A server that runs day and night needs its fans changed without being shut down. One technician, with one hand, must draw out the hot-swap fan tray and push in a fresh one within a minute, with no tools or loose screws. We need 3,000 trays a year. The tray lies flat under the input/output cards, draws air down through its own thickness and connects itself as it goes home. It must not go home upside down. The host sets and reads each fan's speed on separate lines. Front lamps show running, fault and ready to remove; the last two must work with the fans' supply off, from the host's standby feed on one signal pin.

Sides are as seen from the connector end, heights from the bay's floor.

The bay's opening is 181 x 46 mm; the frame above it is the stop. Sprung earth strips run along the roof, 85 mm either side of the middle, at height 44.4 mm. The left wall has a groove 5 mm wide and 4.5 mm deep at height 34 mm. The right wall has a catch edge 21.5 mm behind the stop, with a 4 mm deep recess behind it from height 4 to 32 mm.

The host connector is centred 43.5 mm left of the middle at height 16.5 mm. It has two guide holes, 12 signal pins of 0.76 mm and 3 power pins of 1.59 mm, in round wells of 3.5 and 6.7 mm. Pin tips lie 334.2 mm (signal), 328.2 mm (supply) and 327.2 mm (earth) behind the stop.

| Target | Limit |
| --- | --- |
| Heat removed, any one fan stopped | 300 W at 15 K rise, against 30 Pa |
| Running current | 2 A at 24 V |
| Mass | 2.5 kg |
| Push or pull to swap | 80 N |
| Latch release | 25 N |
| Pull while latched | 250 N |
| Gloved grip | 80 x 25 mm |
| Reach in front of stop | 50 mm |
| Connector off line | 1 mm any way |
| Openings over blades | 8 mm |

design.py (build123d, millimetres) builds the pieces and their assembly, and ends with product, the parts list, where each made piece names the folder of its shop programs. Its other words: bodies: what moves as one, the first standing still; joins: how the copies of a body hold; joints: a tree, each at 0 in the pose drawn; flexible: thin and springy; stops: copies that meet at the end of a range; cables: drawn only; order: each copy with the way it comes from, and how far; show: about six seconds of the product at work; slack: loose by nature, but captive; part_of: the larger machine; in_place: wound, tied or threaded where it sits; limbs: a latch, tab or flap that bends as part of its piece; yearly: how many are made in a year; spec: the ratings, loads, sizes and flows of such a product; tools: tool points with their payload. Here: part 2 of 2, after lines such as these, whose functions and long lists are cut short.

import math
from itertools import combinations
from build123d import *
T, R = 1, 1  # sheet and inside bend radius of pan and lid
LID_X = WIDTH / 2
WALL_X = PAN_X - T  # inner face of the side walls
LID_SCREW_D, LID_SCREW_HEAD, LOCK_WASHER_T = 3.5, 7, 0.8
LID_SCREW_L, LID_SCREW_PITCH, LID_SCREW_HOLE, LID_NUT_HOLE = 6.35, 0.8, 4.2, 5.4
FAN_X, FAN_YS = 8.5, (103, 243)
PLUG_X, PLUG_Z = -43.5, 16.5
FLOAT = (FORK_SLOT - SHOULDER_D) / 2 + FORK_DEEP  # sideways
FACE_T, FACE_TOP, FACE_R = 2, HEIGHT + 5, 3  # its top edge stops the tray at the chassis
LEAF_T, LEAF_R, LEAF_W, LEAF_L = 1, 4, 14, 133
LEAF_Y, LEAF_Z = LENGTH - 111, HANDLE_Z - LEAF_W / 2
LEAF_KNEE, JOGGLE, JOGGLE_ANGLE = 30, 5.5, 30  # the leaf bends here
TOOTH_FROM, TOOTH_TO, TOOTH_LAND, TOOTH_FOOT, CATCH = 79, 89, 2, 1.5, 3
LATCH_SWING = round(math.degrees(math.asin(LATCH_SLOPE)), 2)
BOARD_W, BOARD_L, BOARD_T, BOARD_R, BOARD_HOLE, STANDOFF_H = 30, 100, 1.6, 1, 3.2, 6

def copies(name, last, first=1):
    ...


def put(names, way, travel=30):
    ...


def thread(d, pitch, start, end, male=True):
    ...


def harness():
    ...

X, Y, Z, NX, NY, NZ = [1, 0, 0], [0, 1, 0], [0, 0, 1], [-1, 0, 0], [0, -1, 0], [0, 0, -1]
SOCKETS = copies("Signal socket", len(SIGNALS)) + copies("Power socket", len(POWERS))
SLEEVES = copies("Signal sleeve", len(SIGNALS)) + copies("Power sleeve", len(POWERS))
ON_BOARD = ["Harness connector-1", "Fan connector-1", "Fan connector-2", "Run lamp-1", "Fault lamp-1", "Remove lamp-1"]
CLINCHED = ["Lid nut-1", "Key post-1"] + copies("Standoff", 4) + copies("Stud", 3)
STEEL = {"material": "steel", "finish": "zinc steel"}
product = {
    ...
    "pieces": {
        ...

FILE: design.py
        "Lid nut": {"bought": "miniature self-clinching nut 6-32, for 1 mm sheet, 4.3 from an edge", "material": "stainless steel", "finish": "stainless steel",
                    "grams": 0.2, "threads": thread(LID_SCREW_D, LID_SCREW_PITCH, 1.9, -T, male=False)},
        "Lock washer": {"bought": "spring lock washer M3.5, DIN 127 B", **STEEL, "grams": 0.15},
        "Toothed washer": {"bought": "serrated lock washer M3, DIN 6798 A", **STEEL, "grams": 0.1},
        "Retainer screw": {"bought": "TAPPING 2.2x6.5"},
        "Clinch nut": {"bought": "CLINCH M3"},
        "Standoff": {"bought": "STANDOFF M3x6"},

        "Key post": {"bought": "STANDOFF M3x6"},
        "Stud": {"bought": "STUD M3x8"},
        "Washer": {"bought": "ISO7089 M3"},
        "Lock nut": {"bought": "ISO10511 M3"},
        "Board screw": {"bought": "ISO7045 M3x6"},
        "Brow screw": {"bought": "ISO7045 M3x6"},
        "Handle washer": {"bought": "large or penny washer ISO7093 M4, 12 x 1, zinc steel", **STEEL, "grams": 0.8},
        "Handle screw": {"bought": "ISO7045 M4x10"},
    },
    "bodies": {
        "tray": ["Pan-1"],
        "connector": ["Connector housing-1", "Socket retainer-1", *copies("Retainer screw", 2), *SOCKETS, *SLEEVES],  # each socket is captive, with a little play
        "rotor 1": ["Fan rotor-1"],
        "rotor 2": ["Fan rotor-2"],
    },
    "joins": [
        ["Label-1", "Pan-1", "glue"],
        *[[sleeve, socket, "crimp"] for sleeve, socket in zip(SLEEVES, SOCKETS)],  # on the seat behind the tines; the indents are left out
        *[[name, "Pan-1", "press"] for name in CLINCHED],  # clinched: the sheet flows into a knurl or undercut, there is no interference
        *[[name, "Lid-1", "press"] for name in copies("Clinch nut", 2)],  # clinched likewise
        *[[f"Board screw-{n}", f"Standoff-{n}", "glue"] for n in range(1, 5)],  # screwed, with a thread locker that can be undone
        *[[name, "Handle-1", "glue"] for name in copies("Handle screw", 2)],  # thread locker likewise
        *[[name, "Board-1", "solder"] for name in ON_BOARD],  # of the connectors only the headers are soldered; their plugs pull off
        *[[name, "Pan-1", "tie"] for name in copies("Cable tie", 3)],
    ],
    "joints": [
        *[{"name": f"fan {n}", "type": "hinge", "on": "tray", "moves": f"rotor {n}", "at": [FAN_X, y, T], "axis": Z} for n, y in enumerate(FAN_YS, 1)],
        # the connector also floats up and down, by FORK_DEEP less than across, and has 0.4 of end play
        {"name": "float", "type": "slide", "on": "tray", "moves": "connector", "at": [PLUG_X, 0, PLUG_Z], "axis": X, "range": [-FLOAT, FLOAT], "slack": True},
    ],
    # the leaf bends between its second stud and its ribs; a hinge at its knee
    "limbs": [{"name": "latch", "of": "Latch-1", "box": [[-20, LEAF_KNEE, -10], [10, LEAF_L + 1, LEAF_W + 10]],
               "at": [WALL_X - LEAF_T / 2, LEAF_Y + LEAF_KNEE, LEAF_Z + LEAF_W / 2], "axis": Z, "range": [0, LATCH_SWING]}],
    "stops": [{"joint": "float", "at": -FLOAT, "between": ["Connector housing-1", "Shoulder screw-1"]},
              {"joint": "float", "at": FLOAT, "between": ["Connector housing-1", "Shoulder screw-2"]},
              {"joint": "latch", "at": LATCH_SWING, "between": ["latch", "Handle-1"]}],
    "cables": harness(),  # crimped into sockets, plugs and ring; the barrels are drawn as before crimping
    "order": [
        {"put": ["Pan-1"]},
        put(["Lid nut-1"], Y, 10), put(copies("Standoff", 4) + ["Stud-3"], NZ), put(copies("Stud", 2), X), put(["Key post-1"], X, 10),
        put(["Latch-1"], NX), put(copies("Washer", 2), NX), put(copies("Lock nut", 2), NX),
        {"group": "board", "steps": [{"put": ["Board-1"]}, put(ON_BOARD, Z)]},  # the plugs go on just before the ties
        put(["@board"], Z, 50), put(copies("Board screw", 4), Z, 50),
        {"group": "front", "steps": [{"put": ["Faceplate-1"]}, put(["Handle-1"], Y), put(copies("Handle washer", 2), NY), put(copies("Handle screw", 2), NY)]},
        put(["@front"], Y, 50), put(copies("Flush screw", 2), NZ), put(["Flush screw-3"], NX), put(["Flush screw-4"], X),
        *[{"group": f"contact {n}", "steps": [{"put": [socket]}, put([SLEEVES[n]], NY, 15)]} for n, socket in enumerate(SOCKETS)],
        # the sockets come on their finished leads, which are laid into the retainer's slots and fed through the window
        {"group": "plug", "steps": [{"put": ["Connector housing-1"]}, put([f"@contact {n}" for n in range(len(SOCKETS))], Y),
                                    put(["Socket retainer-1"], Y), put(copies("Retainer screw", 2), Y)]},
        put(["@plug"], NY), put(copies("Shoulder screw", 2), NY), put(copies("Lock nut", 5, 4), Y),
        *[put([name], Z, 50) for name in ("Toothed washer-1", "Earth terminal-1", "Washer-3", "Lock nut-3")],
        *[put([f"Fan frame-{n}", f"Fan rotor-{n}", f"Fan leads-{n}"], Z, 50) for n in (1, 2)], put(copies("Fan screw", 8), NZ),
        {"put": copies("Cable tie", 3), "in_place": "tied"},
        {"group": "cover", "steps": [{"put": ["Lid-1"]}, put(copies("Clinch nut", 2), NY, 10)]},
        put(["@cover"], Z, 50), put(["Lock washer-1"], NY), put(["Lid screw-1"], NY), put(copies("Brow screw", 2), Y), put(["Label-1"], NY),
    ],
    "show": [{"move": {"float": FLOAT}, "seconds": 0.3}, {"move": {"float": 0}, "seconds": 0.3},
             {"move": {"latch": LATCH_SWING}, "seconds": 0.6}, {"move": {"latch": 0}, "seconds": 0.3},
             {"light": True, "seconds": 0.5}, {"move": {"fan 1": 1800, "fan 2": 1800}, "seconds": 4, "steady": True}],
    "spec": {
        "size": [LID_X + CATCH + WALL_X + STANDOFF_H, None, FACE_TOP], "grams": 2100, "volts": 24, "watts": 39,
        "mates": [["Pan-1", "fan 120 seat"], ["Fan frame-1", "fan 120"]],
        "swap": {"pull": Y, "grip": "Handle-1", "release": "latch", "tools": False},
        "floats": {"Connector housing-1": FLOAT},
        "air": {"in": Z, "watts": 300, "rise": 15},
        "amps": {"Power socket-1": 2.4, "Power socket-2": 2.4},  # while the fans start; 1.6 at full speed
        "loads": [{"on": "Handle-1", "newtons": 250, "way": Y}, {"on": "Connector housing-1", "newtons": 60, "way": Y}],  # a full pull on the shut latch; plugging in
    },
}
